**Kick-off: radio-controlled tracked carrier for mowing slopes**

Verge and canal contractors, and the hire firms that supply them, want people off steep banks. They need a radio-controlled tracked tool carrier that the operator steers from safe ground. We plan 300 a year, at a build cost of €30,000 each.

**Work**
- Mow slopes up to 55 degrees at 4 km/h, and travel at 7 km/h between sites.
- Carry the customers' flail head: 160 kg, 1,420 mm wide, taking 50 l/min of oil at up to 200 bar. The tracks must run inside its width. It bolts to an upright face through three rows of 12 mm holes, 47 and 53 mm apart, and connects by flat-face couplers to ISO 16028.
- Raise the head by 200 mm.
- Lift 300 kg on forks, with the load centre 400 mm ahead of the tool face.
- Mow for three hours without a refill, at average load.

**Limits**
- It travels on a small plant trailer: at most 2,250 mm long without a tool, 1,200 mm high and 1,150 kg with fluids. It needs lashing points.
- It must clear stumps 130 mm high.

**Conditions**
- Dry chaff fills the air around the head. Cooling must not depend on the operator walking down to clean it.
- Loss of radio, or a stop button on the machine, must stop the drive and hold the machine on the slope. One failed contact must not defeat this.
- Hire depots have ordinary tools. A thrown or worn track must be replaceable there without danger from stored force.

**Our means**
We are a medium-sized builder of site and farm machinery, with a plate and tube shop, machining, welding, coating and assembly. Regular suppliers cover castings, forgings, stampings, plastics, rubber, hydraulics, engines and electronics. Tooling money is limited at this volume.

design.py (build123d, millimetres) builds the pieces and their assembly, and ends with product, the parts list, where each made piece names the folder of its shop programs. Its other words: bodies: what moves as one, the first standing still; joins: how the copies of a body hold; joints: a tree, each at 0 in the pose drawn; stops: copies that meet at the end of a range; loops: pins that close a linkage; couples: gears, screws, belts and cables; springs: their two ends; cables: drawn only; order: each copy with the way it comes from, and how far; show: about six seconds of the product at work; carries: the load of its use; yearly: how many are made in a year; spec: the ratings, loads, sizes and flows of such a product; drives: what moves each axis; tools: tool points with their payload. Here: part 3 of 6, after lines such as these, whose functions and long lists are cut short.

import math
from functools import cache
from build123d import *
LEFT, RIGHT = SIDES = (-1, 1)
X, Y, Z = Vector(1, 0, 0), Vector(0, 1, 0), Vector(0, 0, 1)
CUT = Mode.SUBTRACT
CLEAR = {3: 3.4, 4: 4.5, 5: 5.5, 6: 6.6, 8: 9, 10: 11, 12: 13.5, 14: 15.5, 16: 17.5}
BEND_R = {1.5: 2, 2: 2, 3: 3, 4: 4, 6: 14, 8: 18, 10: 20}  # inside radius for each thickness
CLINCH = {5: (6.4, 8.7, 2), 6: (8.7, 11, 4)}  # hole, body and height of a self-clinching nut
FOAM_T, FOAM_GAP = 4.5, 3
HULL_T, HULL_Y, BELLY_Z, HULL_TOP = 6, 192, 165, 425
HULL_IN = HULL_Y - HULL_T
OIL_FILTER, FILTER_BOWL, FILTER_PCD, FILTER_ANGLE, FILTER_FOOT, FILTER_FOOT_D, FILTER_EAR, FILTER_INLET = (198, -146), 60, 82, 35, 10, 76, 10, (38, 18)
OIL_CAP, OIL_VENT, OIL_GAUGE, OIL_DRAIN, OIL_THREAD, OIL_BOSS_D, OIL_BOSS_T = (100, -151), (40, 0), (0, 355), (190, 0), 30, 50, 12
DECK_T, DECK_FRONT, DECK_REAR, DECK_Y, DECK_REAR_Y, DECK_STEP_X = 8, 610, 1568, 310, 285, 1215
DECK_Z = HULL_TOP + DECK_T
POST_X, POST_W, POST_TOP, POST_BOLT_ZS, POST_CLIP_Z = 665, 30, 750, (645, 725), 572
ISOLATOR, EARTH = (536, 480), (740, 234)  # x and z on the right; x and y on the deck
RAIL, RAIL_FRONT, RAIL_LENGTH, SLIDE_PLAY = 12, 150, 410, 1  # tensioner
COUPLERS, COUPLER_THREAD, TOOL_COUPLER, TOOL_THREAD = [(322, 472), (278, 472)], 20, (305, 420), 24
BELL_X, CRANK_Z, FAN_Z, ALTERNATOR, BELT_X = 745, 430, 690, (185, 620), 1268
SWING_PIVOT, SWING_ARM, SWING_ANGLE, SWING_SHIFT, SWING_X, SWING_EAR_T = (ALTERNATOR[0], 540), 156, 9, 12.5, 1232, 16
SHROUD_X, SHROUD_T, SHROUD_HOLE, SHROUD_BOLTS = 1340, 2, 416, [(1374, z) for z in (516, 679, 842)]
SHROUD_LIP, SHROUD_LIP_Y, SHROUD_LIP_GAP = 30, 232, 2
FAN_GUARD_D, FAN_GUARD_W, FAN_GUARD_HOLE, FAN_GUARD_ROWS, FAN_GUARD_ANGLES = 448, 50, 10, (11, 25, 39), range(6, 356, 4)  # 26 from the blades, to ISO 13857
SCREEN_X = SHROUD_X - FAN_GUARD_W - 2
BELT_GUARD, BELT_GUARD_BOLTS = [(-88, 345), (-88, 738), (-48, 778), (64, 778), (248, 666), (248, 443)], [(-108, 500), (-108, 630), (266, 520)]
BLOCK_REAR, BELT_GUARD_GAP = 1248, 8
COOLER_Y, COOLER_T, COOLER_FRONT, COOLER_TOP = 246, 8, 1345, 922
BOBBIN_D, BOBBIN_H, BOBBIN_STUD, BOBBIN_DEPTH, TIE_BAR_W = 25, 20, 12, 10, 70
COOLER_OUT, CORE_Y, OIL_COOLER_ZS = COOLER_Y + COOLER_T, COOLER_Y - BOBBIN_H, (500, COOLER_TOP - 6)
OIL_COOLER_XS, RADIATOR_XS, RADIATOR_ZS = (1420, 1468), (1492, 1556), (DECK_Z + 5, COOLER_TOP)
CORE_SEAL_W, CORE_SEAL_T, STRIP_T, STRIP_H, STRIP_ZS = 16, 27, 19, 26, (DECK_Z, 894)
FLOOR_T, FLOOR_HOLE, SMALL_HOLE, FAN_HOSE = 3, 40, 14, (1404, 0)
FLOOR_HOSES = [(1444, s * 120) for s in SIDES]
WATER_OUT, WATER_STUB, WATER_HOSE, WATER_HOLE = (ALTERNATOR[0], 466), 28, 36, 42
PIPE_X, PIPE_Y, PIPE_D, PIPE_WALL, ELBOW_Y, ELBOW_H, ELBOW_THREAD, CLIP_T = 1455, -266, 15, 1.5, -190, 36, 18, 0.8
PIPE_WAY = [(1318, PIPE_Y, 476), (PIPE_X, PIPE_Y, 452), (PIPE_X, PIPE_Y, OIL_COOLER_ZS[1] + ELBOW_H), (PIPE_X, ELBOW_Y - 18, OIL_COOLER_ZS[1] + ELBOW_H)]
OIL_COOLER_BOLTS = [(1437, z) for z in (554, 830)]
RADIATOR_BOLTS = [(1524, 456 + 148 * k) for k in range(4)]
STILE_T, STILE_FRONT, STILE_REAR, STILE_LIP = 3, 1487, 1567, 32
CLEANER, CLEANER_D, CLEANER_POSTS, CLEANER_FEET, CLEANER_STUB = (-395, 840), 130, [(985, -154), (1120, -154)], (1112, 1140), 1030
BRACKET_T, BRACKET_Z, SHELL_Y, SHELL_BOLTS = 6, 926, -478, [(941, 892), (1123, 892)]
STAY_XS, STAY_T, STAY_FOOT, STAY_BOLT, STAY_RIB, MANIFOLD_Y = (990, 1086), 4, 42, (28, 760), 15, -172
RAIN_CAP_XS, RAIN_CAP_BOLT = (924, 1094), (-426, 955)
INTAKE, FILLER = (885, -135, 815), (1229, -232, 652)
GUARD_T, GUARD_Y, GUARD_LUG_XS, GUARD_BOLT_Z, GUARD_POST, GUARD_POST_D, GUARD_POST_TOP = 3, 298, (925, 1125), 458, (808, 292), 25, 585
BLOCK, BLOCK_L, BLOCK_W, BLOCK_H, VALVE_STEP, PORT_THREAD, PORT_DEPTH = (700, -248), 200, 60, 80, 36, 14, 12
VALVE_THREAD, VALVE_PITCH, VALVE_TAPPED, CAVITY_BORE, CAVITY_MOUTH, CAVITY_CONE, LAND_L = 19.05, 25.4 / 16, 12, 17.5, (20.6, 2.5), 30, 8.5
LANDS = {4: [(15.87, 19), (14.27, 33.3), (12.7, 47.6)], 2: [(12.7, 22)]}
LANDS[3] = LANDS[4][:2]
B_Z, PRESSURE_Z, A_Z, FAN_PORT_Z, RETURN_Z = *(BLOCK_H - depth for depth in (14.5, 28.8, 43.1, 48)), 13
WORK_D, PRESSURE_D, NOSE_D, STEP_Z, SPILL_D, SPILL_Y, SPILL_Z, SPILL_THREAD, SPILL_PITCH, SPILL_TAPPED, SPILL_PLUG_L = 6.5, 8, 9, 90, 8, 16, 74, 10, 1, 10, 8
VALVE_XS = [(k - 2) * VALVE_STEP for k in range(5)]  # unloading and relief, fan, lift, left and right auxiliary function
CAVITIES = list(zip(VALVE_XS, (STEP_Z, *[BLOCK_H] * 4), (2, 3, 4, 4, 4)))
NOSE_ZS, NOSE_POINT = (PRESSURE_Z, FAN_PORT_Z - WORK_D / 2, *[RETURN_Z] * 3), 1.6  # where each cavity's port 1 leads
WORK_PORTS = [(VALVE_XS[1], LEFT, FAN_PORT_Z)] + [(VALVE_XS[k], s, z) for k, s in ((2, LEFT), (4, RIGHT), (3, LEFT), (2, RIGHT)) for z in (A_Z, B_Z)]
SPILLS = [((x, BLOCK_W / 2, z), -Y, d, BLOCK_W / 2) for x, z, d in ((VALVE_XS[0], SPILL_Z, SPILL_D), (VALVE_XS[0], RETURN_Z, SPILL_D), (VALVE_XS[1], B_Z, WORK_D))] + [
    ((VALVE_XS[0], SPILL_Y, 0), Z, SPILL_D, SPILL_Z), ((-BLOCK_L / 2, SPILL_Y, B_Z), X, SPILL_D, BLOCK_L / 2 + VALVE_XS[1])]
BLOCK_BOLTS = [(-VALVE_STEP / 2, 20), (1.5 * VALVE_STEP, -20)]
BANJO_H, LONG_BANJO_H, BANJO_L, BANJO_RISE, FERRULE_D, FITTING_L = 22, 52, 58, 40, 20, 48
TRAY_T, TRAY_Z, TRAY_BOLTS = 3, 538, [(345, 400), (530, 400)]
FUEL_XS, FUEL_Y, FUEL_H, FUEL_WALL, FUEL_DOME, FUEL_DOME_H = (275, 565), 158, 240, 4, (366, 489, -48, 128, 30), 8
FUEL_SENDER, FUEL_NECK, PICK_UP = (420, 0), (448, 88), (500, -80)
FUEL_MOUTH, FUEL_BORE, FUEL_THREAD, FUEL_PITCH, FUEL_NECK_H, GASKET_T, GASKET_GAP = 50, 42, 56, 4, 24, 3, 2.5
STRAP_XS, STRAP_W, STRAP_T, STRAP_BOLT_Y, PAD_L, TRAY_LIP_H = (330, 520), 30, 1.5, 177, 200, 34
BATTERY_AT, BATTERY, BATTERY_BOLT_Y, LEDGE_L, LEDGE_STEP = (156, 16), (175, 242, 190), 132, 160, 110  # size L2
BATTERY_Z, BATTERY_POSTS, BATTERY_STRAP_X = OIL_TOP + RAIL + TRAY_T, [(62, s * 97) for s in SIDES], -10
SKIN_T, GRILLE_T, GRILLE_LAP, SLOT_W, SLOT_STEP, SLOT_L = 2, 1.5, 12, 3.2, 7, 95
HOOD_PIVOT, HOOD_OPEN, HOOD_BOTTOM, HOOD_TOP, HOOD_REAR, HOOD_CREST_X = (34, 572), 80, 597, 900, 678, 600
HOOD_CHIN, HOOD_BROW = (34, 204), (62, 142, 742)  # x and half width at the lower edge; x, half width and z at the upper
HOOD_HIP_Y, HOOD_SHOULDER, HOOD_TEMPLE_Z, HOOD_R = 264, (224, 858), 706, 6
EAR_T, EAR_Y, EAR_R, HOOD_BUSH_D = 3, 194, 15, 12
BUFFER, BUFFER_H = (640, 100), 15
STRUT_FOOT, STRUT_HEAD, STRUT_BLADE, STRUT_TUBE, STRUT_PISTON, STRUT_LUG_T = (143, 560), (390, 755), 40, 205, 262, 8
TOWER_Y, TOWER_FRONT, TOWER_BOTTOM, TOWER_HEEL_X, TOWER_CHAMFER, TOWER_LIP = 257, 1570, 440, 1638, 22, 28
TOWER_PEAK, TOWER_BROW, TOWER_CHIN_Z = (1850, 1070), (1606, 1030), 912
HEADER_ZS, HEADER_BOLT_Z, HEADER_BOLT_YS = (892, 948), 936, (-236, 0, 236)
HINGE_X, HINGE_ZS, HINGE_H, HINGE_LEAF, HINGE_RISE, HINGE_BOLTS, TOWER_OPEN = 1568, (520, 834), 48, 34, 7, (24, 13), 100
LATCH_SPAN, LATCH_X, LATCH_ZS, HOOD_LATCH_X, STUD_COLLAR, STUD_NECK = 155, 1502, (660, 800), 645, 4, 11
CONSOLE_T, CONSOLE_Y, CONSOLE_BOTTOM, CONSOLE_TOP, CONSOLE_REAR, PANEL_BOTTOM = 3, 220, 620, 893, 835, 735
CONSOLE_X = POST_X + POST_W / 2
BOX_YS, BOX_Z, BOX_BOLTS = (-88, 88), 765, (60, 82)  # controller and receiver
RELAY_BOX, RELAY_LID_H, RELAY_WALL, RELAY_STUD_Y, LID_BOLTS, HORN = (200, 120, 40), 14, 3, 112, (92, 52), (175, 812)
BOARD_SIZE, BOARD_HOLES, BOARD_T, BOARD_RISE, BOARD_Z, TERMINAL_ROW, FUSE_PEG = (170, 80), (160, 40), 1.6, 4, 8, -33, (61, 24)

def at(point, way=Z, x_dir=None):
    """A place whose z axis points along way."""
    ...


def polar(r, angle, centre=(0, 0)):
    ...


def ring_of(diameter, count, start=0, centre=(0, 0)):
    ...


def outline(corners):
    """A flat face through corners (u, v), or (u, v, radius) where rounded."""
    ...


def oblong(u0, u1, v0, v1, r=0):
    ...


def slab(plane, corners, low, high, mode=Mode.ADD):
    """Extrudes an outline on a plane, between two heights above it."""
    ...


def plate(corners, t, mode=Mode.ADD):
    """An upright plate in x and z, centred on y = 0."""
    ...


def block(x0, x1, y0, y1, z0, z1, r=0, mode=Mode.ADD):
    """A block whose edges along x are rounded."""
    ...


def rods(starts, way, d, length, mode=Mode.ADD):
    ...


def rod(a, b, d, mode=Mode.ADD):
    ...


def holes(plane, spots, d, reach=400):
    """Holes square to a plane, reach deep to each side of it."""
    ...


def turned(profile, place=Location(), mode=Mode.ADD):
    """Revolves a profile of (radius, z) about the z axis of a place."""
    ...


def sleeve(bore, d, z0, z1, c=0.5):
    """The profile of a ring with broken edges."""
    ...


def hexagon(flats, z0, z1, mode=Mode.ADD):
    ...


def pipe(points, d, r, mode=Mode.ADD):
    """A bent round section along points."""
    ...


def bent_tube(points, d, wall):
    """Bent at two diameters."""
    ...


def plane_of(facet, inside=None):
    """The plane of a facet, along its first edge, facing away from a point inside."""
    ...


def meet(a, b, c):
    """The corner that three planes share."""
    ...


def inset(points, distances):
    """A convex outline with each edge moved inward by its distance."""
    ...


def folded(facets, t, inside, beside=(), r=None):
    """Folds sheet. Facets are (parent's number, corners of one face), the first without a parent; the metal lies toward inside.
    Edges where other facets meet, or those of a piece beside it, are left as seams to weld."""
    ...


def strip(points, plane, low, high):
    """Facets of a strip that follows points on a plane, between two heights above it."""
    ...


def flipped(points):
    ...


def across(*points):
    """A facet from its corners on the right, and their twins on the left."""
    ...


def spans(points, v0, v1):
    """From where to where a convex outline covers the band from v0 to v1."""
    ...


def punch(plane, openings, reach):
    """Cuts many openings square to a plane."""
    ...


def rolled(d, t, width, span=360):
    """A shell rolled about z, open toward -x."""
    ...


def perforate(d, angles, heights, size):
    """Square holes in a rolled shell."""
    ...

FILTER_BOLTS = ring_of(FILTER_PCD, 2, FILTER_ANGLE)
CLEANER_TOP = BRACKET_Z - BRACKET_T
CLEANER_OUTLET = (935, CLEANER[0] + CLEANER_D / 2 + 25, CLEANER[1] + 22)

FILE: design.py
@cache
def make_air_cleaner():
    r, (y, z) = CLEANER_D / 2, CLEANER
    with BuildPart() as p:
        turned([(0, 905), (r - 12, 905, 10), (r - 4, 925), (r - 4, 1130), (r, 1130), (r, 1150), (r - 4, 1150), (r - 8, 1195, 14), (0, 1195)], at((0, y, z), X))
        rod((CLEANER_STUB, y, z), (CLEANER_STUB, y, BRACKET_Z + 16), 52)
        rod((CLEANER_OUTLET[0], y, CLEANER_OUTLET[2]), CLEANER_OUTLET, 48)
        block(CLEANER_FEET[0] - 14, CLEANER_FEET[1] + 14, y - 16, y + 16, z, CLEANER_TOP, 3)
        rods([(x, y, CLEANER_TOP) for x in CLEANER_FEET], -Z, 8, 18, CUT)
        rod((CLEANER_STUB, y, BRACKET_Z - 10), (CLEANER_STUB, y, BRACKET_Z + 16), 46, CUT)
    return p.part


@cache
def make_intake_hose():
    x, y, z = CLEANER_OUTLET
    way = [(x, y - 20, z), (x, y + 45, z), (INTAKE[0], -200, z + 14), (*INTAKE[:2], z + 14), (*INTAKE[:2], INTAKE[2] - 18)]
    with BuildPart() as p:
        pipe(way, 58, 34)
        pipe(way, 48, 34, CUT)
    return p.part


@cache
def make_hose_clip():
    with BuildPart() as p:
        turned(oblong(29, 30, 0, 10))
        block(29.5, 39, -9, 9, 0, 10, 2)
    return p.part


@cache
def make_cleaner_bracket():
    y = SHELL_Y + SKIN_T
    top = [(920, y, BRACKET_Z), (1160, y, BRACKET_Z), (1160, -128, BRACKET_Z), (962, -128, BRACKET_Z), (920, -350, BRACKET_Z)]
    with BuildPart() as p:
        folded([(None, top), (0, [top[0], (1140, y, BRACKET_Z), (1140, y, 866), (920, y, 866)])], BRACKET_T, (1000, -300, 800))
        holes(Plane.XY, CLEANER_POSTS, CLEAR[12], 1000)
        holes(Plane.XY, [(x, CLEANER[0]) for x in CLEANER_FEET], CLEAR[8], 1000)
        holes(Plane.XY, [(CLEANER_STUB, CLEANER[0])], 58, 1000)
        holes(Plane.XZ.offset(-y), SHELL_BOLTS, 6, 8)
    return p.part


@cache
def make_cleaner_stay():
    """Props the bracket from the intake manifold, and runs on over the cleaner as a rib; its web starts at x = 0."""
    y, low, high, rib = MANIFOLD_Y, STAY_BOLT[1] - 14, STAY_BOLT[1] + 14, CLEANER_TOP - STAY_RIB
    tip = SHELL_Y + SKIN_T + BRACKET_T + BEND_R[BRACKET_T]
    web = [(0, y, low), (0, y, CLEANER_TOP), (0, tip, CLEANER_TOP), (0, tip, low)]
    with BuildPart() as p:
        folded([(None, web), (0, [web[0], (0, y, high), (STAY_FOOT, y, high), (STAY_FOOT, y, low)])], STAY_T, (20, y - 20, high))
        slab(Plane.YZ, [(y - 26, low), (CLEANER[0] + 45, rib, 40), (CLEANER[0] - 25, rib), (tip, CLEANER_TOP - 5), (tip, low)], 0, STAY_T, CUT)
        holes(Plane.XZ.offset(-y), [STAY_BOLT], CLEAR[8], STAY_T + 1)
    return p.part


@cache
def make_rain_cap():
    (x0, x1), y0, y1, top = RAIN_CAP_XS, SHELL_Y - 22, -352, 970
    end = lambda x: [(x, y0, top), (x, y1, top), (x, y1, BRACKET_Z), (x, y0, BRACKET_Z)]
    with BuildPart() as p:
        folded([(None, [(x0, y0, top), (x1, y0, top), (x1, y1, top), (x0, y1, top)]), (0, [(x0, y0, top), (x1, y0, top), (x1, y0, BRACKET_Z), (x0, y0, BRACKET_Z)]), (0, end(x0)), (0, end(x1))], SKIN_T, (1000, -420, 930))
        holes(Plane.YZ.offset(x0), [RAIN_CAP_BOLT], CLEAR[6])
    return p.part


@cache
def make_cap_lug():
    foot = BRACKET_Z - RAIN_CAP_BOLT[1]
    with BuildPart() as p:
        slab(Plane.XY, [(-12, foot), (12, foot), (12, 9, 6), (-12, 9, 6)], 0, BRACKET_T)
        holes(Plane.XY, [(0, 0)], 6)
    return p.part


@cache
def make_cleaner_guard():
    x0, x1, low, high = 916, 1144, 810, 924
    side = [(x0, SHELL_Y, low), (x1, SHELL_Y, low), (x1, SHELL_Y, high), (x0, SHELL_Y, high)]
    with BuildPart() as p:
        folded([(None, side), (0, [side[0], side[3], (832, -366, 898), (832, -366, 786)]), (0, [side[1], side[2], (1238, -450, high - 4), (1238, -450, low - 14)]),
                (0, [side[0], side[1], (x1 + 10, -424, 758), (x0 + 10, -424, 758)])], SKIN_T, (1030, -380, 860))
        holes(Plane.XZ.offset(-SHELL_Y), SHELL_BOLTS, CLEAR[6], 3)
    return p.part


@cache
def make_lifting_eye():
    """A long-shank eye bolt, for lifting out the engine."""
    with BuildPart() as p:
        turned([(0, -26), (6, -26), (6, 0), (14, 0), (14, 38), (18, 40), (18, 54), (0, 54)])
        add(Solid.make_torus(21, 6.5, Plane((0, 0, 72), Z, Y)))
    return p.part


@cache
def make_cooler_side():
    with BuildPart() as p:
        plate([(COOLER_FRONT, DECK_Z), (STILE_REAR - 8, DECK_Z), (STILE_REAR - 8, COOLER_TOP, 4), (COOLER_FRONT, COOLER_TOP, 4)], COOLER_T)
        holes(Plane.XZ, RADIATOR_BOLTS + OIL_COOLER_BOLTS, CLEAR[8])
        holes(Plane.XZ, SHROUD_BOLTS + hinge_bolts(-1), 6)
        holes(Plane.XZ, [(LATCH_X, z) for z in LATCH_ZS], 8)
    return p.part


@cache
def make_cooler_floor():
    """Closes the shroud from below, so that the fan draws through the coolers."""
    with BuildPart() as p:
        slab(Plane.XY, oblong(SHROUD_X - 5, DECK_REAR, -HULL_IN, HULL_IN), -FLOOR_T, 0)
        holes(Plane.XY, FLOOR_HOSES, FLOOR_HOLE)
        holes(Plane.XY, [FAN_HOSE], SMALL_HOLE)
    return p.part


@cache
def make_cooler_tie():
    """Holds the tops of the cooler sides apart, so that the cores carry nothing."""
    with BuildPart() as p:
        block(COOLER_FRONT, COOLER_FRONT + TIE_BAR_W, -COOLER_Y, COOLER_Y, COOLER_TOP - COOLER_T, COOLER_TOP)
    return p.part


def hinge_bolts(leaf):
    return [(HINGE_X + leaf * HINGE_BOLTS[0], z + s * HINGE_BOLTS[1]) for z in HINGE_ZS for s in SIDES]


def stile(side):
    y = side * (COOLER_OUT + STILE_T)
    with BuildPart() as p:
        folded(strip([(STILE_FRONT, y), (STILE_REAR, y), (STILE_REAR, y - side * STILE_LIP)], Plane.XY, DECK_Z + 3, COOLER_TOP), STILE_T, (1500, 0, 600))
        holes(Plane.XZ, RADIATOR_BOLTS, CLEAR[8])
        if side == LEFT:
            holes(Plane.XZ, hinge_bolts(-1), CLEAR[6])
        else:
            holes(Plane.XZ, [(LATCH_X, z) for z in LATCH_ZS], CLEAR[8])
    return p.part


@cache
def make_hinge_stile():
    return stile(LEFT)


@cache
def make_latch_stile():
    return stile(RIGHT)


@cache
def make_fan_shroud():
    """A lip along its lower edge stiffens the wall that carries the fan guard; it points forward, so that it passes the cooler tie."""
    y, top, bottom, sill = COOLER_OUT + SHROUD_T, COOLER_TOP + SHROUD_T, DECK_Z + 3, DECK_Z + SHROUD_LIP_GAP + SHROUD_T
    lip = across((SHROUD_X, SHROUD_LIP_Y, sill), (SHROUD_X - SHROUD_LIP, SHROUD_LIP_Y, sill))
    side = [(SHROUD_X, y, bottom), (SHROUD_X, y, top - 6), (1404, y, top - 6), (1404, y, bottom)]
    with BuildPart() as p:
        folded([(None, across((SHROUD_X, y, sill), (SHROUD_X, y, top))), (0, side), (0, flipped(side)), (0, across((SHROUD_X, y - 2, top), (RADIATOR_XS[0] - 2, y - 2, top))), (0, lip)], SHROUD_T, (1400, 0, 600))
        holes(Plane.YZ.offset(SHROUD_X), [(0, FAN_Z)], SHROUD_HOLE, 3)
        holes(Plane.YZ.offset(SHROUD_X), [WATER_OUT], WATER_HOLE, 3)
        holes(Plane.XY.offset(top), [(PIPE_X, ELBOW_Y)], 32, 3)
        holes(Plane.XZ, SHROUD_BOLTS, CLEAR[6])
    return p.part

@cache
def make_fan_guard():
    with BuildPart() as p:
        rolled(FAN_GUARD_D, SKIN_T, FAN_GUARD_W)
        perforate(FAN_GUARD_D, [180 + a for a in FAN_GUARD_ANGLES], FAN_GUARD_ROWS, FAN_GUARD_HOLE)
    return p.part


@cache
def make_fan_screen():
    """Closes the fan guard toward the engine; its apron closes the belt guard from behind."""
    r, hub, wall, slots = FAN_GUARD_D / 2, 44, Plane.YZ.offset(SCREEN_X), []
    for v in range(-202, 200, 11):
        reach = math.sqrt((r - 10) ** 2 - max(v ** 2, (v + 8) ** 2))
        for u0, u1 in ((max(u + 2, -reach), min(u + 42, reach)) for u in range(-220, 220, 44)):
            if u1 - u0 > 12 and math.hypot(max(u0, 0, -u1), max(v, 0, -v - 8)) > hub + 6:
                slots.append(oblong(u0, u1, FAN_Z + v, FAN_Z + v + 8))
    (left, low), (right, high) = BELT_GUARD[0], BELT_GUARD[-2]
    left, right, inside, sill = left - BELT_GUARD_GAP, right + BELT_GUARD_GAP, HULL_IN - 8, DECK_Z + 2
    with BuildPart() as p:
        rod((SCREEN_X, 0, FAN_Z), (SCREEN_X + SKIN_T, 0, FAN_Z), FAN_GUARD_D)
        slab(wall, [(left, low, 8), (inside, low, 8), (inside, sill, 4), (right, sill, 8), (right, high + 8, 8), (160, high + 66), (left, FAN_Z)], 0, SKIN_T)
        punch(wall, slots, 3)
        holes(wall, [(0, FAN_Z)], 2 * hub, 3)
        holes(wall, [WATER_OUT], WATER_HOSE + 14, 3)
    return p.part


@cache
def make_belt_guard():
    """Rides on the engine with the pulleys, and reaches down to the deck and into the hull."""
    with BuildPart() as p:
        folded(strip(BELT_GUARD, Plane.YZ, BLOCK_REAR + SKIN_T, SCREEN_X - BELT_GUARD_GAP), SKIN_T, (BELT_X, 0, FAN_Z))
    return p.part


@cache
def make_belt_guard_face():
    """Lies on the timing case and the alternator's bracket, which close its slots; it slips down over the shafts, and leaves the alternator its swing."""
    wall, (left, low), (y, z), pump, shaft = Plane.YZ.offset(BLOCK_REAR), BELT_GUARD[0], ALTERNATOR, 54, 16 + SWING_SHIFT
    (_, z0), (ear, z1), (far, z2) = BELT_GUARD_BOLTS
    with BuildPart() as p:
        slab(wall, [BELT_GUARD[0], *[(*corner, 2 * SKIN_T) for corner in BELT_GUARD[1:-1]], BELT_GUARD[-1], (y, BELT_GUARD[-1][1]), (y, low)], 0, SKIN_T)
        slab(wall, oblong(ear - 14, left + 14, z0 - 16, z1 + 16, 10), 0, SKIN_T)
        slab(wall, oblong(far - 34, far + 14, z2 - 16, z2 + 16, 10), 0, SKIN_T)
        for middle, top, r in ((0, FAN_Z, pump), (y, z, shaft)):
            slab(wall, [(middle - r, low), (middle + r, low), (middle + r, top + r, r), (middle - r, top + r, r)], 0, SKIN_T, CUT)
        holes(wall, BELT_GUARD_BOLTS, CLEAR[6], 3)
    return p.part


def cooler(x0, x1, z0, z1, bolts):
    """A finned core between two tanks and two side channels."""
    block(x0, x1, -CORE_Y, CORE_Y, z0, z1, 6)
    for face in (x0, x1 - 4):
        add([Solid.make_box(4, 7, z1 - z0 - 100, Plane((face, y - 3.5, z0 + 50))) for y in range(-204, 205, 12)], mode=CUT)
    for s in SIDES:
        rods([(x, s * CORE_Y, z) for x, z in bolts], Y * -s, 8, BOBBIN_STUD + 2, CUT)


@cache
def make_radiator():
    with BuildPart() as p:
        cooler(*RADIATOR_XS, *RADIATOR_ZS, RADIATOR_BOLTS)
        turned([(0, -2), (20, -2), (20, 12), (31, 12), (31, 19, 4), (0, 21)], Pos(1524, 40, COOLER_TOP))
        pipe([(1520, -150, COOLER_TOP - 5), (1520, -150, COOLER_TOP + 26), (1470, -150, COOLER_TOP + 26)], WATER_STUB, 18)
        rod((1460, *WATER_OUT), (1495, *WATER_OUT), WATER_STUB)
    return p.part


@cache
def make_oil_cooler():
    low, high = OIL_COOLER_ZS
    with BuildPart() as p:
        cooler(*OIL_COOLER_XS, low, high, OIL_COOLER_BOLTS)
        rods([(*port, low - 20) for port in FLOOR_HOSES], Z, 26, 22)
        rods([(PIPE_X, ELBOW_Y, high)], -Z, ELBOW_THREAD, 14, CUT)
    return p.part


def core_seal(low, high):
    """Closes the gap beside a core, so that the fan draws its air through the fins."""
    with BuildPart() as p:
        slab(Plane.XY, oblong(-CORE_SEAL_W / 2, CORE_SEAL_W / 2, (low - high) / 2 + 6, (high - low) / 2 - 6), 0, CORE_SEAL_T)
    return p.part


@cache
def make_oil_cooler_seal():
    return core_seal(*OIL_COOLER_ZS)


@cache
def make_radiator_seal():
    return core_seal(*RADIATOR_ZS)


@cache
def make_radiator_strip():
    """Lies along a tank of the radiator; the tower's header or sill squeezes it to 14, so that all air comes through the grilles."""
    y = COOLER_OUT + STILE_T - STILE_LIP
    with BuildPart() as p:
        block(0, STRIP_T, -y, y, 0, STRIP_H)
    return p.part


@cache
def make_cooler_mount():
    """It gives 2 mm as the core slides in between the cooler sides."""
    with BuildPart() as p:
        add(screw_in(8, BOBBIN_STUD, sleeve(0, BOBBIN_D, 0, BOBBIN_H, 1.5)[:-1]))
        rods([(0, 0, BOBBIN_H)], -Z, 8, BOBBIN_DEPTH, CUT)
    return p.part


@cache
def make_return_pipe():
    return bent_tube(PIPE_WAY, PIPE_D, PIPE_WALL)


@cache
def make_cooler_elbow():
    """Its cutting-ring end points along x."""
    with BuildPart() as p:
        add(screw_in(ELBOW_THREAD, 12, [(10, 0), (10, ELBOW_H + 10, 6), (0, ELBOW_H + 10)]))
        hexagon(24, 0, 14)
        rod((0, 0, ELBOW_H), (14, 0, ELBOW_H), 18)
        slab(Plane.YZ, ring_of(30, 6, 0, (0, ELBOW_H)), 14, 30)
        rod((ELBOW_Y - PIPE_WAY[-1][1], 0, ELBOW_H), (30, 0, ELBOW_H), PIPE_D, CUT)
    return p.part


CLIP_LOOP = PIPE_X - OIL_COOLER_BOLTS[0][0], -PIPE_Y - COOLER_OUT


@cache
def make_pipe_clip():
    """Its tab lies on z = 0 under the screw, and its loop runs along y."""
    x, z = CLIP_LOOP
    with BuildPart() as p:
        slab(Plane.XY, oblong(-9, x - 4, -8, 8), 0, CLIP_T)
        block(x - 4 - CLIP_T, x - 4, -8, 8, 0, z - 4)
        rod((x, -8, z), (x, 8, z), PIPE_D + 2 * CLIP_T)
        holes(Plane.XZ, [(x, z)], PIPE_D)
        holes(Plane.XY, [(0, 0)], CLEAR[8])
    return p.part


# ---------------------------------------------------------------- valves, tanks and battery

def cone(d0, d1):
    """The length of a lead-in between two diameters."""
    return (d0 - d1) / 2 / math.tan(math.radians(CAVITY_CONE))


def cavity(ways):
    """The profile of a cavity, down from its mouth: a cone leads into each land, so that a seal meets only its own."""
    (mouth, recess), above = CAVITY_MOUTH, CAVITY_BORE
    profile = [(0, 0), (mouth / 2, 0), (mouth / 2, -recess), (VALVE_THREAD / 2, -recess - cone(mouth, VALVE_THREAD)), (VALVE_THREAD / 2, -VALVE_TAPPED), (above / 2, -VALVE_TAPPED)]
    for d, depth in LANDS[ways]:
        profile += [(above / 2, cone(above, d) - depth), (d / 2, -depth)]
        above = d
    return profile + [(d / 2, -depth - LAND_L), (0, -depth - LAND_L)]


GALLERY_ENDS = [(s * BLOCK_L / 2, 0, z) for z in (PRESSURE_Z, RETURN_Z) for s in SIDES]
PORT_BORE, PORT_DRILLED = PORT_THREAD - 1.5, PORT_DEPTH + 3


def tapped_port(thread, pitch, depth):
    """The profile of a tapped port, down from its mouth."""
    r, a, drilled = thread / 2, (thread - pitch) / 2, depth + 2 * pitch
    return [(0, 0), (r, 0), (r, -depth), (a, -depth), (a, -drilled), (0, -drilled - 0.6 * a)]


@cache
def make_valve_block():
    """Pressure runs round the waists of the spool valves, and the return below their noses. The relief valve stands on a step:
    pressure at its nose, tank at its side. The fan valve gives its reduced pressure at its nose, and drains at its top port."""
    half, side = BLOCK_L / 2, BLOCK_W / 2
    with BuildPart() as p:
        block(-half, half, -side, side, 0, STEP_Z)
        block(VALVE_XS[0] + VALVE_STEP / 2, half, -side, side, BLOCK_H, STEP_Z, mode=CUT)
        for (x, top, ways), z in zip(CAVITIES, NOSE_ZS):
            turned(cavity(ways), Pos(x, 0, top), CUT)
            turned([(0, top), (NOSE_D / 2, top), (NOSE_D / 2, z), (0, z - NOSE_POINT)], Pos(x, 0, 0), CUT)
        for x, s, z in WORK_PORTS:
            turned(tapped_port(PORT_THREAD, 1.5, PORT_DEPTH), at((x, s * side, z), Y * s), CUT)
            rod((x, s * side, z), (x, 0, z), WORK_D, CUT)
        for end in GALLERY_ENDS:
            turned(tapped_port(PORT_THREAD, 1.5, PORT_DEPTH), at(end, (end[0], 0, 0)), CUT)
        for z, d in ((PRESSURE_Z, PRESSURE_D), (RETURN_Z, PORT_BORE)):
            rod((-half, 0, z), (half, 0, z), d, CUT)
        for start, way, d, length in SPILLS:
            turned(tapped_port(SPILL_THREAD, SPILL_PITCH, SPILL_TAPPED), at(start, -way), CUT)
            turned([(0, 0), (d / 2, 0), (d / 2, length), (0, length + 0.3 * d)], at(start, way), CUT)
        holes(Plane.XY, BLOCK_BOLTS, CLEAR[8])
    return p.part


COIL_D, COIL_H, COIL_Z, VALVE_NECK = 32, 40, 10, 10


@cache
def make_cartridge_valve(ways, coils):
    """A sealed land for each step of its cavity, and a coil for each way that its spool is pulled."""
    waist, stem, stack = 5, [], []
    for d, depth in LANDS[ways]:
        stem += [(waist, -depth - 0.5), (d / 2 - 0.03, -depth - 0.5), (d / 2 - 0.03, -depth - 5), (waist, -depth - 5)]
    for z in (COIL_Z + k * (COIL_H + 2) for k in range(coils)):
        stack += [(8, z), (COIL_D / 2, z, 2), (COIL_D / 2, z + COIL_H, 2), (8, z + COIL_H)]
    with BuildPart() as p:
        turned([(0, stem[-1][1]), *stem[-2::-1], (waist, -VALVE_NECK), (VALVE_THREAD / 2, -VALVE_NECK), (VALVE_THREAD / 2, 0), (8, 0), *stack, (8, z + COIL_H + 8, 2), (0, z + COIL_H + 8)])
        hexagon(22, 0, 8)
    return p.part


@cache
def make_hose_fitting():
    with BuildPart() as p:
        add(screw_in(PORT_THREAD, 9, [(7, 0), (7, 14), (FERRULE_D / 2, 14), (FERRULE_D / 2, FITTING_L), (0, FITTING_L)]))
        hexagon(17, 0, 9)
        holes(Plane.XY, [(0, 0)], 7)
    return p.part


@cache
def make_banjo(height):
    """Hollow bolt, eye and crimped ferrule; the hose leaves along x."""
    z = height - BANJO_H / 2
    with BuildPart() as p:
        add(screw_in(PORT_THREAD, 9, [(12, 0), (12, height, 3), (0, height)]))
        hexagon(17, height, height + 7)
        rod((0, 0, z), (24, 0, z), 12)
        rod((24, 0, z), (BANJO_L, 0, z), FERRULE_D)
        rod((0, 0, -9), (0, 0, z + 5), 8, CUT)
        rod((0, 0, z), (BANJO_L, 0, z), 7, CUT)
    return p.part


def plug_screw(thread, length, head):
    with BuildPart() as p:
        turned([(0, -length), (thread / 2, -length), (thread / 2, 0), (head / 2, 0), (head / 2, 4), (0, 4)])
        hexagon(thread * 0.45, -2, 4, CUT)
    return p.part


@cache
def make_gallery_plug():
    return plug_screw(PORT_THREAD, 9, 19)


@cache
def make_spill_plug():
    with BuildPart() as p:
        rods([(0, 0, 0)], -Z, SPILL_THREAD, SPILL_PLUG_L)
        hexagon(5, -4, 0, CUT)
    return p.part


@cache
def make_drain_plug():
    return plug_screw(OIL_THREAD, OIL_BOSS_T, OIL_THREAD + 6)


def screw_in(thread, length, body):
    """A unit with a threaded neck below z = 0."""
    with BuildPart() as p:
        turned([(0, -length), (thread / 2, -length), (thread / 2, 0), *body])
    return p.part


@cache
def make_oil_filter():
    """Its bowl hangs in the tank, and a drop tube lets the oil out through a diffuser near the floor."""
    (reach, z), r = FILTER_INLET, FILTER_BOWL / 2
    with BuildPart() as p:
        turned([(0, -305), (22, -305), (22, -255), (16, -250), (16, -170), (r, -160), (r, 0), (32, 0), (32, 80), (0, 80)])
        rod((0, 0, 0), (0, 0, FILTER_FOOT), FILTER_FOOT_D)
        slab(Plane.XY.rotated((0, 0, FILTER_ANGLE)), oblong(-FILTER_PCD / 2 - FILTER_EAR, FILTER_PCD / 2 + FILTER_EAR, -FILTER_EAR, FILTER_EAR, FILTER_EAR - 1), 0, FILTER_FOOT)
        rod((0, 0, z), (reach, 0, z), 28)
        rod((reach, 0, z), (reach + 12, 0, z), TOOL_THREAD)
        holes(Plane.XY, FILTER_BOLTS, CLEAR[8], 20)
    return p.part


@cache
def make_oil_filter_head():
    with BuildPart() as p:
        turned([(0, 80), (33, 80), (33, 96, 4), (0, 98)])
    return p.part


@cache
def make_oil_cap():
    with BuildPart() as p:
        add(screw_in(OIL_THREAD, OIL_BOSS_T, [(20, 0), (20, 20), (32, 22), (32, 50, 8), (0, 52)]))
        rods([(0, 0, 0)], -Z, 5, 170)  # dipstick
    return p.part


@cache
def make_oil_breather():
    return screw_in(OIL_THREAD, OIL_BOSS_T - 2, [(18, 0), (18, 8), (14, 8), (14, 12), (18, 12), (18, 36, 5), (0, 36)])


@cache
def make_level_switch():
    """Its float is in the middle of the tank, where a slope hardly changes the level; it trips at 16 l."""
    with BuildPart() as p:
        add(screw_in(OIL_THREAD, OIL_BOSS_T, [(19, 0), (19, 8), (10, 8), (10, 20), (0, 20)]))
        turned([(0, -162), (12, -162, 4), (12, -130, 4), (4, -130), (4, 0), (0, 0)])
    return p.part


@cache
def make_tank_tray():
    """Its lips, like the straps, stand off the tank on foam pads, which give as the plastic grows with heat and fuel."""
    y, (x0, x1) = HULL_Y + TRAY_T, FUEL_XS
    front, rear = x0 - FOAM_GAP, x1 + FOAM_GAP
    lips = [(0, across((x, 120, TRAY_Z), (x, 120, TRAY_Z + TRAY_LIP_H))) for x in (front, rear)]
    top = across((front, y, TRAY_Z), (rear, y, TRAY_Z))
    leg = [(x0, y, TRAY_Z), (x1, y, TRAY_Z), (x1, y, 385), (x0 + 50, y, 385), (x0, y, 500)]
    with BuildPart() as p:
        folded([(None, top), (0, leg), (0, flipped(leg)), *lips], TRAY_T, (400, 0, 400))
        plate(oblong(368, 506, 370, 512, 15), 2 * y + 2, CUT)
        holes(Plane.XZ, TRAY_BOLTS, CLEAR[6])
        holes(Plane.XY.offset(TRAY_Z), [(x, s * STRAP_BOLT_Y) for x in STRAP_XS for s in SIDES], CLINCH[6][0], 4)
        holes(Plane.XZ.offset(-y), [ISOLATOR], 20.5, 4)
    return p.part


FUEL_TOP = TRAY_Z + FUEL_H
FUEL_SEAT, FUEL_LID_H = FUEL_TOP + FUEL_DOME_H, FUEL_NECK_H + GASKET_GAP + 4.5


def fuel_body(wall, mode=Mode.ADD):
    """The tank's outside, or the room within its wall."""
    x0, x1 = FUEL_XS[0] + wall, FUEL_XS[1] - wall
    u0, u1, v0, v1, r = FUEL_DOME
    rim = lambda by, z: (Plane.XY.offset(z - wall) * outline(oblong(u0 - by, u1 + by, v0 - by, v1 + by, r + by))).outer_wire()
    with BuildPart() as p:
        block(x0, x1, wall - FUEL_Y, FUEL_Y - wall, TRAY_Z + wall, FUEL_TOP - wall, 16 - wall)
        fillet(p.faces().filter_by(Axis.X).edges(), 12 - wall)
        add(Solid.make_loft([rim(13 - wall / 4, FUEL_TOP), rim(-wall / 4, FUEL_SEAT)], True))
    return p.part


@cache
def make_fuel_tank():
    with BuildPart() as p:
        add(fuel_body(0))
        add(fuel_body(FUEL_WALL), mode=CUT)
        holes(Plane.XY.offset(FUEL_SEAT), [FUEL_NECK, FUEL_SENDER], FUEL_MOUTH, 6)
    return p.part


@cache
def make_fuel_neck():
    a, r = FUEL_BORE / 2, FUEL_THREAD / 2
    with BuildPart() as p:
        turned([(a, -FUEL_WALL), (FUEL_MOUTH / 2, -FUEL_WALL), (FUEL_MOUTH / 2, 0), (38, 0), (38, 4), (r, 4), (r, FUEL_NECK_H), (a, FUEL_NECK_H)])
    return p.part


def fuel_lid():
    """Screws onto a neck, and squeezes the gasket."""
    r, roof = FUEL_THREAD / 2, FUEL_NECK_H + GASKET_GAP
    turned([(0, roof), (r, roof), (r, 6), (r + 5, 6), (r + 5, FUEL_LID_H, 3), (0, FUEL_LID_H)])


@cache
def make_fuel_cap():
    with BuildPart() as p:
        fuel_lid()
        block(-26, 26, -4, 4, FUEL_LID_H - 3, FUEL_LID_H + 10, 3)
    return p.part


FUEL_PORT_Z, FUEL_PORT_YS, FUEL_STUB = FUEL_LID_H + 7, (-7, 7), (14, 0, -20)


@cache
def make_fuel_sender():
    """Stays on the tank, with the level probe, the feed, the return, and a vent that shuts under fuel."""
    with BuildPart() as p:
        fuel_lid()
        turned([(0, FUEL_WALL + 12 + TRAY_Z - FUEL_SEAT), (4, FUEL_WALL + 12 + TRAY_Z - FUEL_SEAT), (4, FUEL_LID_H), (18, FUEL_LID_H), (18, FUEL_LID_H + 14, 4), (0, FUEL_LID_H + 14)])
        rods([(0, y, FUEL_PORT_Z) for y in FUEL_PORT_YS], X, 8, 30)
        rod(FUEL_STUB, (*FUEL_STUB[:2], FUEL_LID_H), 8)
    return p.part


@cache
def make_fuel_pick_up():
    """Hangs on a soft hose, and slides with the fuel to the low side of the tank."""
    with BuildPart() as p:
        turned([(0, 0), (16, 0, 5), (16, 16, 5), (0, 16)])
    return p.part


def strap(half, height, foot, r):
    """A hat of strip, standing on z = 0, with room for a foam pad."""
    y, top = half + STRAP_T, height + FOAM_GAP + STRAP_T
    with BuildPart() as p:
        folded(strip([(-foot - 11, STRAP_T), (-y, STRAP_T), (-y, top), (y, top), (y, STRAP_T), (foot + 11, STRAP_T)], Plane.YZ, -STRAP_W / 2, STRAP_W / 2), STRAP_T, (0, -foot, -10), r=r)
        holes(Plane.XY, [(0, s * foot) for s in SIDES], CLEAR[6], 4)
    return p.part


@cache
def make_tank_strap():
    return strap(FUEL_Y + FOAM_GAP, FUEL_H, STRAP_BOLT_Y, 2)


@cache
def make_battery_strap():
    return strap(BATTERY[1] / 2, BATTERY[2], BATTERY_BOLT_Y, 2)


@cache
def make_strap_pad():
    with BuildPart() as p:
        block(-STRAP_W / 2, STRAP_W / 2, -PAD_L / 2, PAD_L / 2, FOAM_GAP - FOAM_T, FOAM_GAP)
    return p.part


@cache
def make_battery_tray():
    x, y = BATTERY[0] / 2 + 0.4, BATTERY_BOLT_Y + 11
    with BuildPart() as p:
        folded([(None, across((-x, y, 0), (x, y, 0))), *[(0, across((s * x, 80, 0), (s * x, 80, 22))) for s in SIDES]], TRAY_T, (0, 0, -10))
        slab(Plane.XY, oblong(BATTERY_STRAP_X + STRAP_W / 2, 2 * x, -2 * y, -BATTERY[1] / 2, 5), -TRAY_T, 0, CUT)  # room for the oil filter
        holes(Plane.XY, [(BATTERY_STRAP_X, s * BATTERY_BOLT_Y) for s in SIDES], CLINCH[6][0], 4)
    return p.part


@cache
def make_battery_ledge():
    """One lies under the battery's middle, and one under each end, beside the strap's screw."""
    with BuildPart() as p:
        Box(LEDGE_L, RAIL, RAIL)
    return p.part


@cache
def make_battery():
    w, length, h = BATTERY
    with BuildPart() as p:
        plate(oblong(-w / 2, w / 2, 0, h, 4), length)
        for s in SIDES:
            block(35, w, s * 70, s * length, h - 22, h, mode=CUT)
        rods([(*post, h - 22) for post in BATTERY_POSTS], Z, 18, 19)
    return p.part


@cache
def make_battery_terminal():
    with BuildPart() as p:
        slab(Plane.XY, oblong(-15, 40, -15, 15, 6), 2, 20)
        holes(Plane.XY, [(0, 0)], 18)
    return p.part


@cache
def make_earth_lug():
    with BuildPart() as p:
        slab(Plane.XY, oblong(-18, 9, -9, 9, 4), 0, 3)
        rod((-12, 0, 7), (-40, 0, 7), 13)
        holes(Plane.XY, [(0, 0)], 8.4)
    return p.part


# ---------------------------------------------------------------- hood and tower

def hood_facets():
    """Top, crown, face, then shoulder and flank on the right and on the left."""
    chin, brow = Vector(*HOOD_CHIN, HOOD_BOTTOM), Vector(*HOOD_BROW)
    hip, shoulder = Vector(HOOD_REAR, HOOD_HIP_Y, HOOD_BOTTOM), Vector(HOOD_REAR, *HOOD_SHOULDER)
    face, flank = plane_of([chin, brow, brow + Y]), plane_of([chin, hip, shoulder])
    top, crown = plane_of([brow, brow + Y, (HOOD_CREST_X, 0, HOOD_TOP)]), Plane.XY.offset(HOOD_TOP)
    temple = meet(face, flank, Plane.XY.offset(HOOD_TEMPLE_Z))
    bevel = plane_of([temple, shoulder, brow])
    crest, nape = meet(top, crown, bevel), meet(crown, bevel, Plane.YZ.offset(HOOD_REAR))
    bevelled, side = [temple, shoulder, nape, crest, brow], [chin, hip, shoulder, temple]
    return [(None, across(brow, crest)), (0, across(crest, nape)), (0, across(chin, temple, brow)), (0, bevelled), (3, side), (0, flipped(bevelled)), (5, flipped(side))]


def tower_facets():
    """The back with its floor and sill, sides and lips; and the roof with its face and bevels."""
    heel, peak = Vector(TOWER_HEEL_X, TOWER_Y, TOWER_BOTTOM), Vector(TOWER_PEAK[0], TOWER_Y - TOWER_CHAMFER, TOWER_PEAK[1])
    brow, chin = Vector(TOWER_BROW[0], peak.Y, TOWER_BROW[1]), Vector(TOWER_FRONT, TOWER_Y, TOWER_CHIN_Z)
    back, face, wall = plane_of([heel, peak, peak + Y]), plane_of([chin, brow, brow + Y]), Plane.XZ.offset(-TOWER_Y)
    bevel = plane_of([peak, brow, brow + (Y - Z) * TOWER_CHAMFER])
    nape, temple, toe = meet(back, bevel, wall), meet(face, bevel, wall), Vector(TOWER_FRONT, TOWER_Y, TOWER_BOTTOM)
    side, lip = [heel, nape, temple, chin, toe], [toe + Z * 8, chin - Z * 8, chin - Z * 8 - Y * TOWER_LIP, toe + Z * 8 - Y * TOWER_LIP]
    edge, jaw = [brow, peak, nape, temple], meet(face, wall, Plane.XY.offset(COOLER_TOP + 2))
    sill = toe - Y * (TOWER_LIP + 1)
    return ([(None, across(heel, nape, peak)), (0, side), (1, lip), (0, flipped(side)), (3, flipped(lip)), (0, across(toe, heel)), (5, across(sill, sill + Z * 22))],
            [(None, across(brow, peak)), (0, across(jaw, temple, brow)), (0, edge), (0, flipped(edge))])


HOOD, (TOWER_BACK, TOWER_ROOF) = hood_facets(), tower_facets()
IN_HOOD, IN_TOWER = (400, 0, 650), (1680, 0, 850)
BROW = plane_of(TOWER_ROOF[1][1], IN_TOWER)
HEADER_BOLTS = [tuple(BROW.to_local_coords(meet(BROW, Plane.XZ.offset(-y), Plane.XY.offset(HEADER_BOLT_Z))))[:2] for y in HEADER_BOLT_YS]


def on_facet(facet, inside, seen_along, points):
    """The plane of a facet, x level with the first two points, and points (u, v, radius) laid on it along x, y or z."""
    plane = plane_of(facet, inside)
    views = {"x": (Plane.XZ.offset, -1, Plane.XY.offset), "y": (Plane.YZ.offset, 1, Plane.XY.offset), "z": (Plane.YZ.offset, 1, lambda v: Plane.XZ.offset(-v))}
    first, sign, second = views[seen_along]
    spots = [meet(plane, first(sign * u), second(v)) for u, v, _ in points]
    plane = Plane(spots[0], (spots[1] - spots[0]).normalized(), plane.z_dir)
    return plane, [(q.X, q.Y, c[2]) for q, c in zip(map(plane.to_local_coords, spots), points)]


def twin(half):
    """An outline from its corners on the right, the first edge across."""
    return [(-half[0][0], *half[0][1:]), *half, *[(-u, v, r) for u, v, r in half[:0:-1]]]


FLANK_GRILLE = [(66, 622, 24), (622, 622, 22), (622, 832, 26), (66, 682, 24)]
TOWER_GRILLE = [(1606, 843, 5), (1762, 843, 5), (1822, 1034, 8), (1620, 998, 12)]
GRILLES = {"top": on_facet(HOOD[0][1], IN_HOOD, "z", [(v, u, r) for u, v, r in twin([(92, 100, 48), (136, 585, 40)])]),
           "face": on_facet(HOOD[2][1], IN_HOOD, "x", twin([(190, 604, 5), (168, 712, 20), (132, 735, 20)])),
           "flank": on_facet(HOOD[4][1], IN_HOOD, "y", FLANK_GRILLE),
           "roof": on_facet(TOWER_ROOF[0][1], IN_TOWER, "z", [(v, u, r) for u, v, r in twin([(218, 1610, 4), (218, 1820, 14)])]),
           "brow": on_facet(TOWER_ROOF[1][1], IN_TOWER, "x", twin([(222, 960, 4), (218, 1026, 4)])),
           "side": on_facet(TOWER_BACK[1][1], IN_TOWER, "y", TOWER_GRILLE),
           "back": on_facet(TOWER_BACK[0][1], IN_TOWER, "x", twin([(215, 843, 30), (215, 1034, 14)]))}


def twin_plane(plane):
    """The same outline's plane on the left side: it faces inward."""
    origin, x_dir, z_dir = flipped([plane.origin, plane.x_dir, plane.z_dir])
    return Plane(origin, x_dir, -z_dir)


def opening(name, margin):
    points = inset([Vector(*c[:2]) for c in GRILLES[name][1]], [margin] * len(GRILLES[name][1]))
    return [(q.X, q.Y, max(c[2] - margin, 4)) for q, c in zip(points, GRILLES[name][1])]


def windows(*names):
    for name in names:
        for plane in [GRILLES[name][0]] + [twin_plane(GRILLES[name][0])] * (name in ("flank", "side")):
            punch(plane, [opening(name, GRILLE_LAP)], 4)


def grille(name):
    field, slots = [Vector(*c[:2]) for c in opening(name, GRILLE_LAP + 4)], []
    v0, v1 = min(q.Y for q in field), max(q.Y for q in field)
    rows = int((v1 - v0 - SLOT_W - 1) // SLOT_STEP) + 1
    for v in (v0 + (v1 - v0 - SLOT_W - (rows - 1) * SLOT_STEP) / 2 + k * SLOT_STEP for k in range(rows)):
        low, high = spans(field, v, v + SLOT_W)
        low, high = (low + 8, high - 8) if min(v - v0, v1 - v) < 2 * SLOT_STEP else (low, high)
        count = math.ceil((high - low) / SLOT_L) if high - low > 15 else 0
        slots += [oblong(low + (high - low) * k / count + 2, low + (high - low) * (k + 1) / count - 2, v, v + SLOT_W) for k in range(count)]
    with BuildPart() as p:
        extrude(Face(outline(GRILLES[name][1]).outer_wire(), [outline(s).outer_wire() for s in slots]), GRILLE_T, dir=Z)
    return p.part


STUD_EYE = STUD_COLLAR + 4.5


def hood_stud():
    flank = plane_of(HOOD[4][1], IN_HOOD)
    eye = meet(flank.offset(STUD_EYE), Plane.YZ.offset(HOOD_LATCH_X), Plane.XY.offset(GUARD_BOLT_Z + LATCH_SPAN))
    return Plane(eye, z_dir=flank.z_dir).offset(-STUD_EYE)


@cache
def make_hood():
    with BuildPart() as p:
        folded(HOOD, SKIN_T, IN_HOOD, r=HOOD_R)
        windows("top", "face", "flank")
        holes(hood_stud(), [(0, 0)], CLEAR[8], 4)
    return p.part


@cache
def make_tower_back():
    with BuildPart() as p:
        folded(TOWER_BACK, SKIN_T, IN_TOWER, TOWER_ROOF)
        windows("side", "back")
        holes(Plane.XZ.offset(TOWER_Y), hinge_bolts(1), CLEAR[6], 3)
        holes(Plane.XZ.offset(-TOWER_Y), [(LATCH_X + LATCH_SPAN, z) for z in LATCH_ZS], CLEAR[8], 3)
    return p.part


@cache
def make_tower_roof():
    with BuildPart() as p:
        folded(TOWER_ROOF, SKIN_T, IN_TOWER, TOWER_BACK)
        windows("roof", "brow")
        holes(BROW, HEADER_BOLTS, CLEAR[6], 3)
    return p.part


@cache
def make_tower_header():
    """Closes the tower from its brow down to the radiator's top tank."""
    face, side, inner = BROW.offset(SKIN_T), Plane.XZ.offset(SKIN_T - TOWER_Y), TOWER_Y - TOWER_LIP - 1
    top, knee = (meet(face, side, plane) for plane in (Plane.XY.offset(HEADER_ZS[1]), Plane.YZ.offset(TOWER_FRONT)))
    with BuildPart() as p:
        folded([(None, across(knee, top)), (0, across((TOWER_FRONT, inner, knee.Z), (TOWER_FRONT, inner, HEADER_ZS[0])))], SKIN_T, IN_TOWER)
        holes(BROW, HEADER_BOLTS, CLEAR[6], 3)
    return p.part


@cache
def make_hood_top_grille():
    return grille("top")


@cache
def make_hood_face_grille():
    return grille("face")


@cache
def make_hood_flank_grille():
    return grille("flank")


@cache
def make_tower_roof_grille():
    return grille("roof")


@cache
def make_tower_brow_grille():
    return grille("brow")


@cache
def make_tower_side_grille():
    return grille("side")


@cache
def make_tower_back_grille():
    return grille("back")


@cache
def make_hinge_ear():
    face = plane_of(HOOD[2][1], IN_HOOD).offset(-SKIN_T)
    low, high = (meet(face, Plane.XZ, Plane.XY.offset(z)) for z in (HOOD_BOTTOM - 3, HOOD_BOTTOM + 24))
    eye = [(*polar(EAR_R + 3, angle, HOOD_PIVOT), 10) for angle in (140, 200, 260, 320)]
    with BuildPart() as p:
        plate([(high.X, high.Z), (low.X, low.Z), *eye, polar(EAR_R - 1, 25, HOOD_PIVOT), (high.X + 24, low.Z, 8), (high.X + 24, high.Z, 6)], EAR_T)
        holes(Plane.XZ, [HOOD_PIVOT], HOOD_BUSH_D + 0.3)
    return p.part


@cache
def make_hood_rib():
    """Closes and stiffens the rear edge of a flank; on the right, about x = 0."""
    end, level = Plane.YZ.offset(HOOD_REAR - SKIN_T), Plane.XY.offset
    bevel, flank = (plane_of(HOOD[k][1], IN_HOOD).offset(-SKIN_T) for k in (3, 4))
    foot, shoulder, top = meet(end, flank, level(HOOD_BOTTOM + 3)), meet(end, flank, bevel), meet(end, bevel, Plane.XZ.offset(-192))
    with BuildPart() as p:
        slab(Plane.YZ, [(foot.Y, foot.Z), (shoulder.Y, shoulder.Z, HOOD_R + 1), (top.Y, top.Z), (top.Y, 800, 30), (CONSOLE_Y + 4, POST_TOP, 30), (foot.Y - 12, foot.Z, 4)], -SKIN_T / 2, SKIN_T / 2)
    return p.part


HOOD_BUSH_L = EAR_Y + EAR_T + 0.5 - HULL_Y


@cache
def make_hood_bush():
    flange = EAR_Y - HULL_Y - 0.5
    with BuildPart() as p:
        turned([(4.2, 0), (9, 0), (9, flange), (HOOD_BUSH_D / 2, flange), (HOOD_BUSH_D / 2, HOOD_BUSH_L - 0.3), (HOOD_BUSH_D / 2 - 0.3, HOOD_BUSH_L), (4.2, HOOD_BUSH_L)])
    return p.part

@cache
def make_strut_lug():
    bevel, (x, z) = plane_of(HOOD[3][1], IN_HOOD).offset(-SKIN_T), STRUT_HEAD
    front, rear = (meet(bevel, Plane.XZ.offset(-HULL_IN - STRUT_LUG_T), Plane.YZ.offset(x + s * 35)) for s in SIDES)
    with BuildPart() as p:
        plate([(front.X, front.Z), (x - 12, z - 14, 12), (x + 12, z - 14, 12), (rear.X, rear.Z)], STRUT_LUG_T)
        holes(Plane.XZ, [STRUT_HEAD], 8)
    return p.part


STRUT_SPAN = math.dist(STRUT_FOOT, STRUT_HEAD)
STRUT_OPEN = Vector(HOOD_PIVOT) + (Vector(STRUT_HEAD) - Vector(HOOD_PIVOT)).rotate(Axis.Z, HOOD_OPEN)
STRUT_STROKE = round((STRUT_OPEN - Vector(STRUT_FOOT)).length - STRUT_SPAN, 2)  # run right out, it stops the hood


def strut_eye(z, way):
    plate(oblong(-10, 10, *sorted((z - way * 10, z + way * (STRUT_BLADE + 4))), 4), EAR_T)
    holes(Plane.XZ, [(0, z)], HOOD_BUSH_D + 0.3)


@cache
def make_strut_rod():
    """From the foot along z."""
    with BuildPart() as p:
        turned([(0, STRUT_BLADE), (4, STRUT_BLADE), (4, STRUT_PISTON - 8), (7.95, STRUT_PISTON - 8), (7.95, STRUT_PISTON), (0, STRUT_PISTON)])
        strut_eye(0, 1)
    return p.part


@cache
def make_strut_tube():
    top = STRUT_SPAN - STRUT_BLADE
    mouth, gland = top - STRUT_TUBE, STRUT_PISTON - 8 - STRUT_STROKE
    with BuildPart() as p:
        turned([(4.05, mouth), (9, mouth, 2), (9, top, 3), (0, top), (0, top - 6), (8, top - 6), (8, gland), (4.05, gland)])
        strut_eye(STRUT_SPAN, -1)
    return p.part


@cache
def make_buffer():
    return screw_in(6, 8, [(12, 0), (12, 6), (9, BUFFER_H), (0, BUFFER_H)])


def hinge_leaf(way, knuckles):
    """One leaf of a block hinge whose shoulders meet when it is open; the pin is along z, the leaf lies on y = 0 and stands toward -y."""
    pin, shoulder = (0, -HINGE_RISE), polar(11, TOWER_OPEN / 2 - 90, (0, -HINGE_RISE))
    with BuildPart() as p:
        slab(Plane.XY, [(way * u, v) for u, v in ((1, 0), (HINGE_LEAF, 0), (HINGE_LEAF, -6), (15, -6), (14, shoulder[1]), shoulder, pin)], -HINGE_H / 2, HINGE_H / 2)
        holes(Plane.XY, [pin], 13.2)
        for z0, z1 in knuckles:
            rod((*pin, z0), (*pin, z1), 13)
            block(*sorted((way * 2, way * 9)), -HINGE_RISE, -1, z0, z1)
        if way < 0:
            rod((*pin, -HINGE_H / 2), (*pin, HINGE_H / 2), 6)
        else:
            holes(Plane.XY, [pin], 6.1)
        holes(Plane.XZ, [(way * HINGE_BOLTS[0], s * HINGE_BOLTS[1]) for s in SIDES], CLEAR[6])
    return p.part


@cache
def make_hinge_fixed_leaf():
    return hinge_leaf(-1, [(-HINGE_H / 2, -12.1), (12.1, HINGE_H / 2)])


@cache
def make_hinge_moving_leaf():
    return hinge_leaf(1, [(-12, 12)])


@cache
def make_door_seal():
    with BuildPart() as p:
        block(0, FOAM_T, -9, 9, 0, COOLER_TOP - TOWER_BOTTOM)
    return p.part


@cache
def make_latch_stud():
    with BuildPart() as p:
        turned([(0, -STUD_NECK), (4, -STUD_NECK), (4, STUD_COLLAR + 9), (6, STUD_COLLAR + 9), (5, STUD_COLLAR + 13), (0, STUD_COLLAR + 13)])
        hexagon(13, 0, STUD_COLLAR)
    return p.part


@cache
def make_latch_strap():
    with BuildPart() as p:
        slab(Plane.XY, [(-13, -13, 12), (20, -13, 12), (35, -7, 12), (LATCH_SPAN - 35, -7, 12), (LATCH_SPAN - 20, -13, 12), (LATCH_SPAN + 28, -13, 8),
                        (LATCH_SPAN + 28, 13, 8), (LATCH_SPAN - 20, 13, 12), (LATCH_SPAN - 35, 7, 12), (35, 7, 12), (20, 13, 12), (-13, 13, 12)], 0, 6)
        holes(Plane.XY, [(0, 0), (LATCH_SPAN, 0)], 8)
    return p.part


# ---------------------------------------------------------------- console and electrics

def box_holes(y):
    return [(y + a * BOX_BOLTS[0], BOX_Z + b * BOX_BOLTS[1]) for a in SIDES for b in SIDES]


BOARD_POSTS = [(a * BOARD_HOLES[0] / 2, BOARD_RISE + b * BOARD_HOLES[1] / 2) for a in SIDES for b in SIDES]
BOARD_RESTS = [(k * BOARD_HOLES[0] / 3, BOARD_POSTS[0][1]) for k in (-1, 0, 1)]  # behind the terminals
LID_POSTS, RELAY_STUDS = [(a * LID_BOLTS[0], b * LID_BOLTS[1]) for a in SIDES for b in SIDES], [(s * RELAY_STUD_Y, 0) for s in SIDES]
CONSOLE_BACK = CONSOLE_X + CONSOLE_T
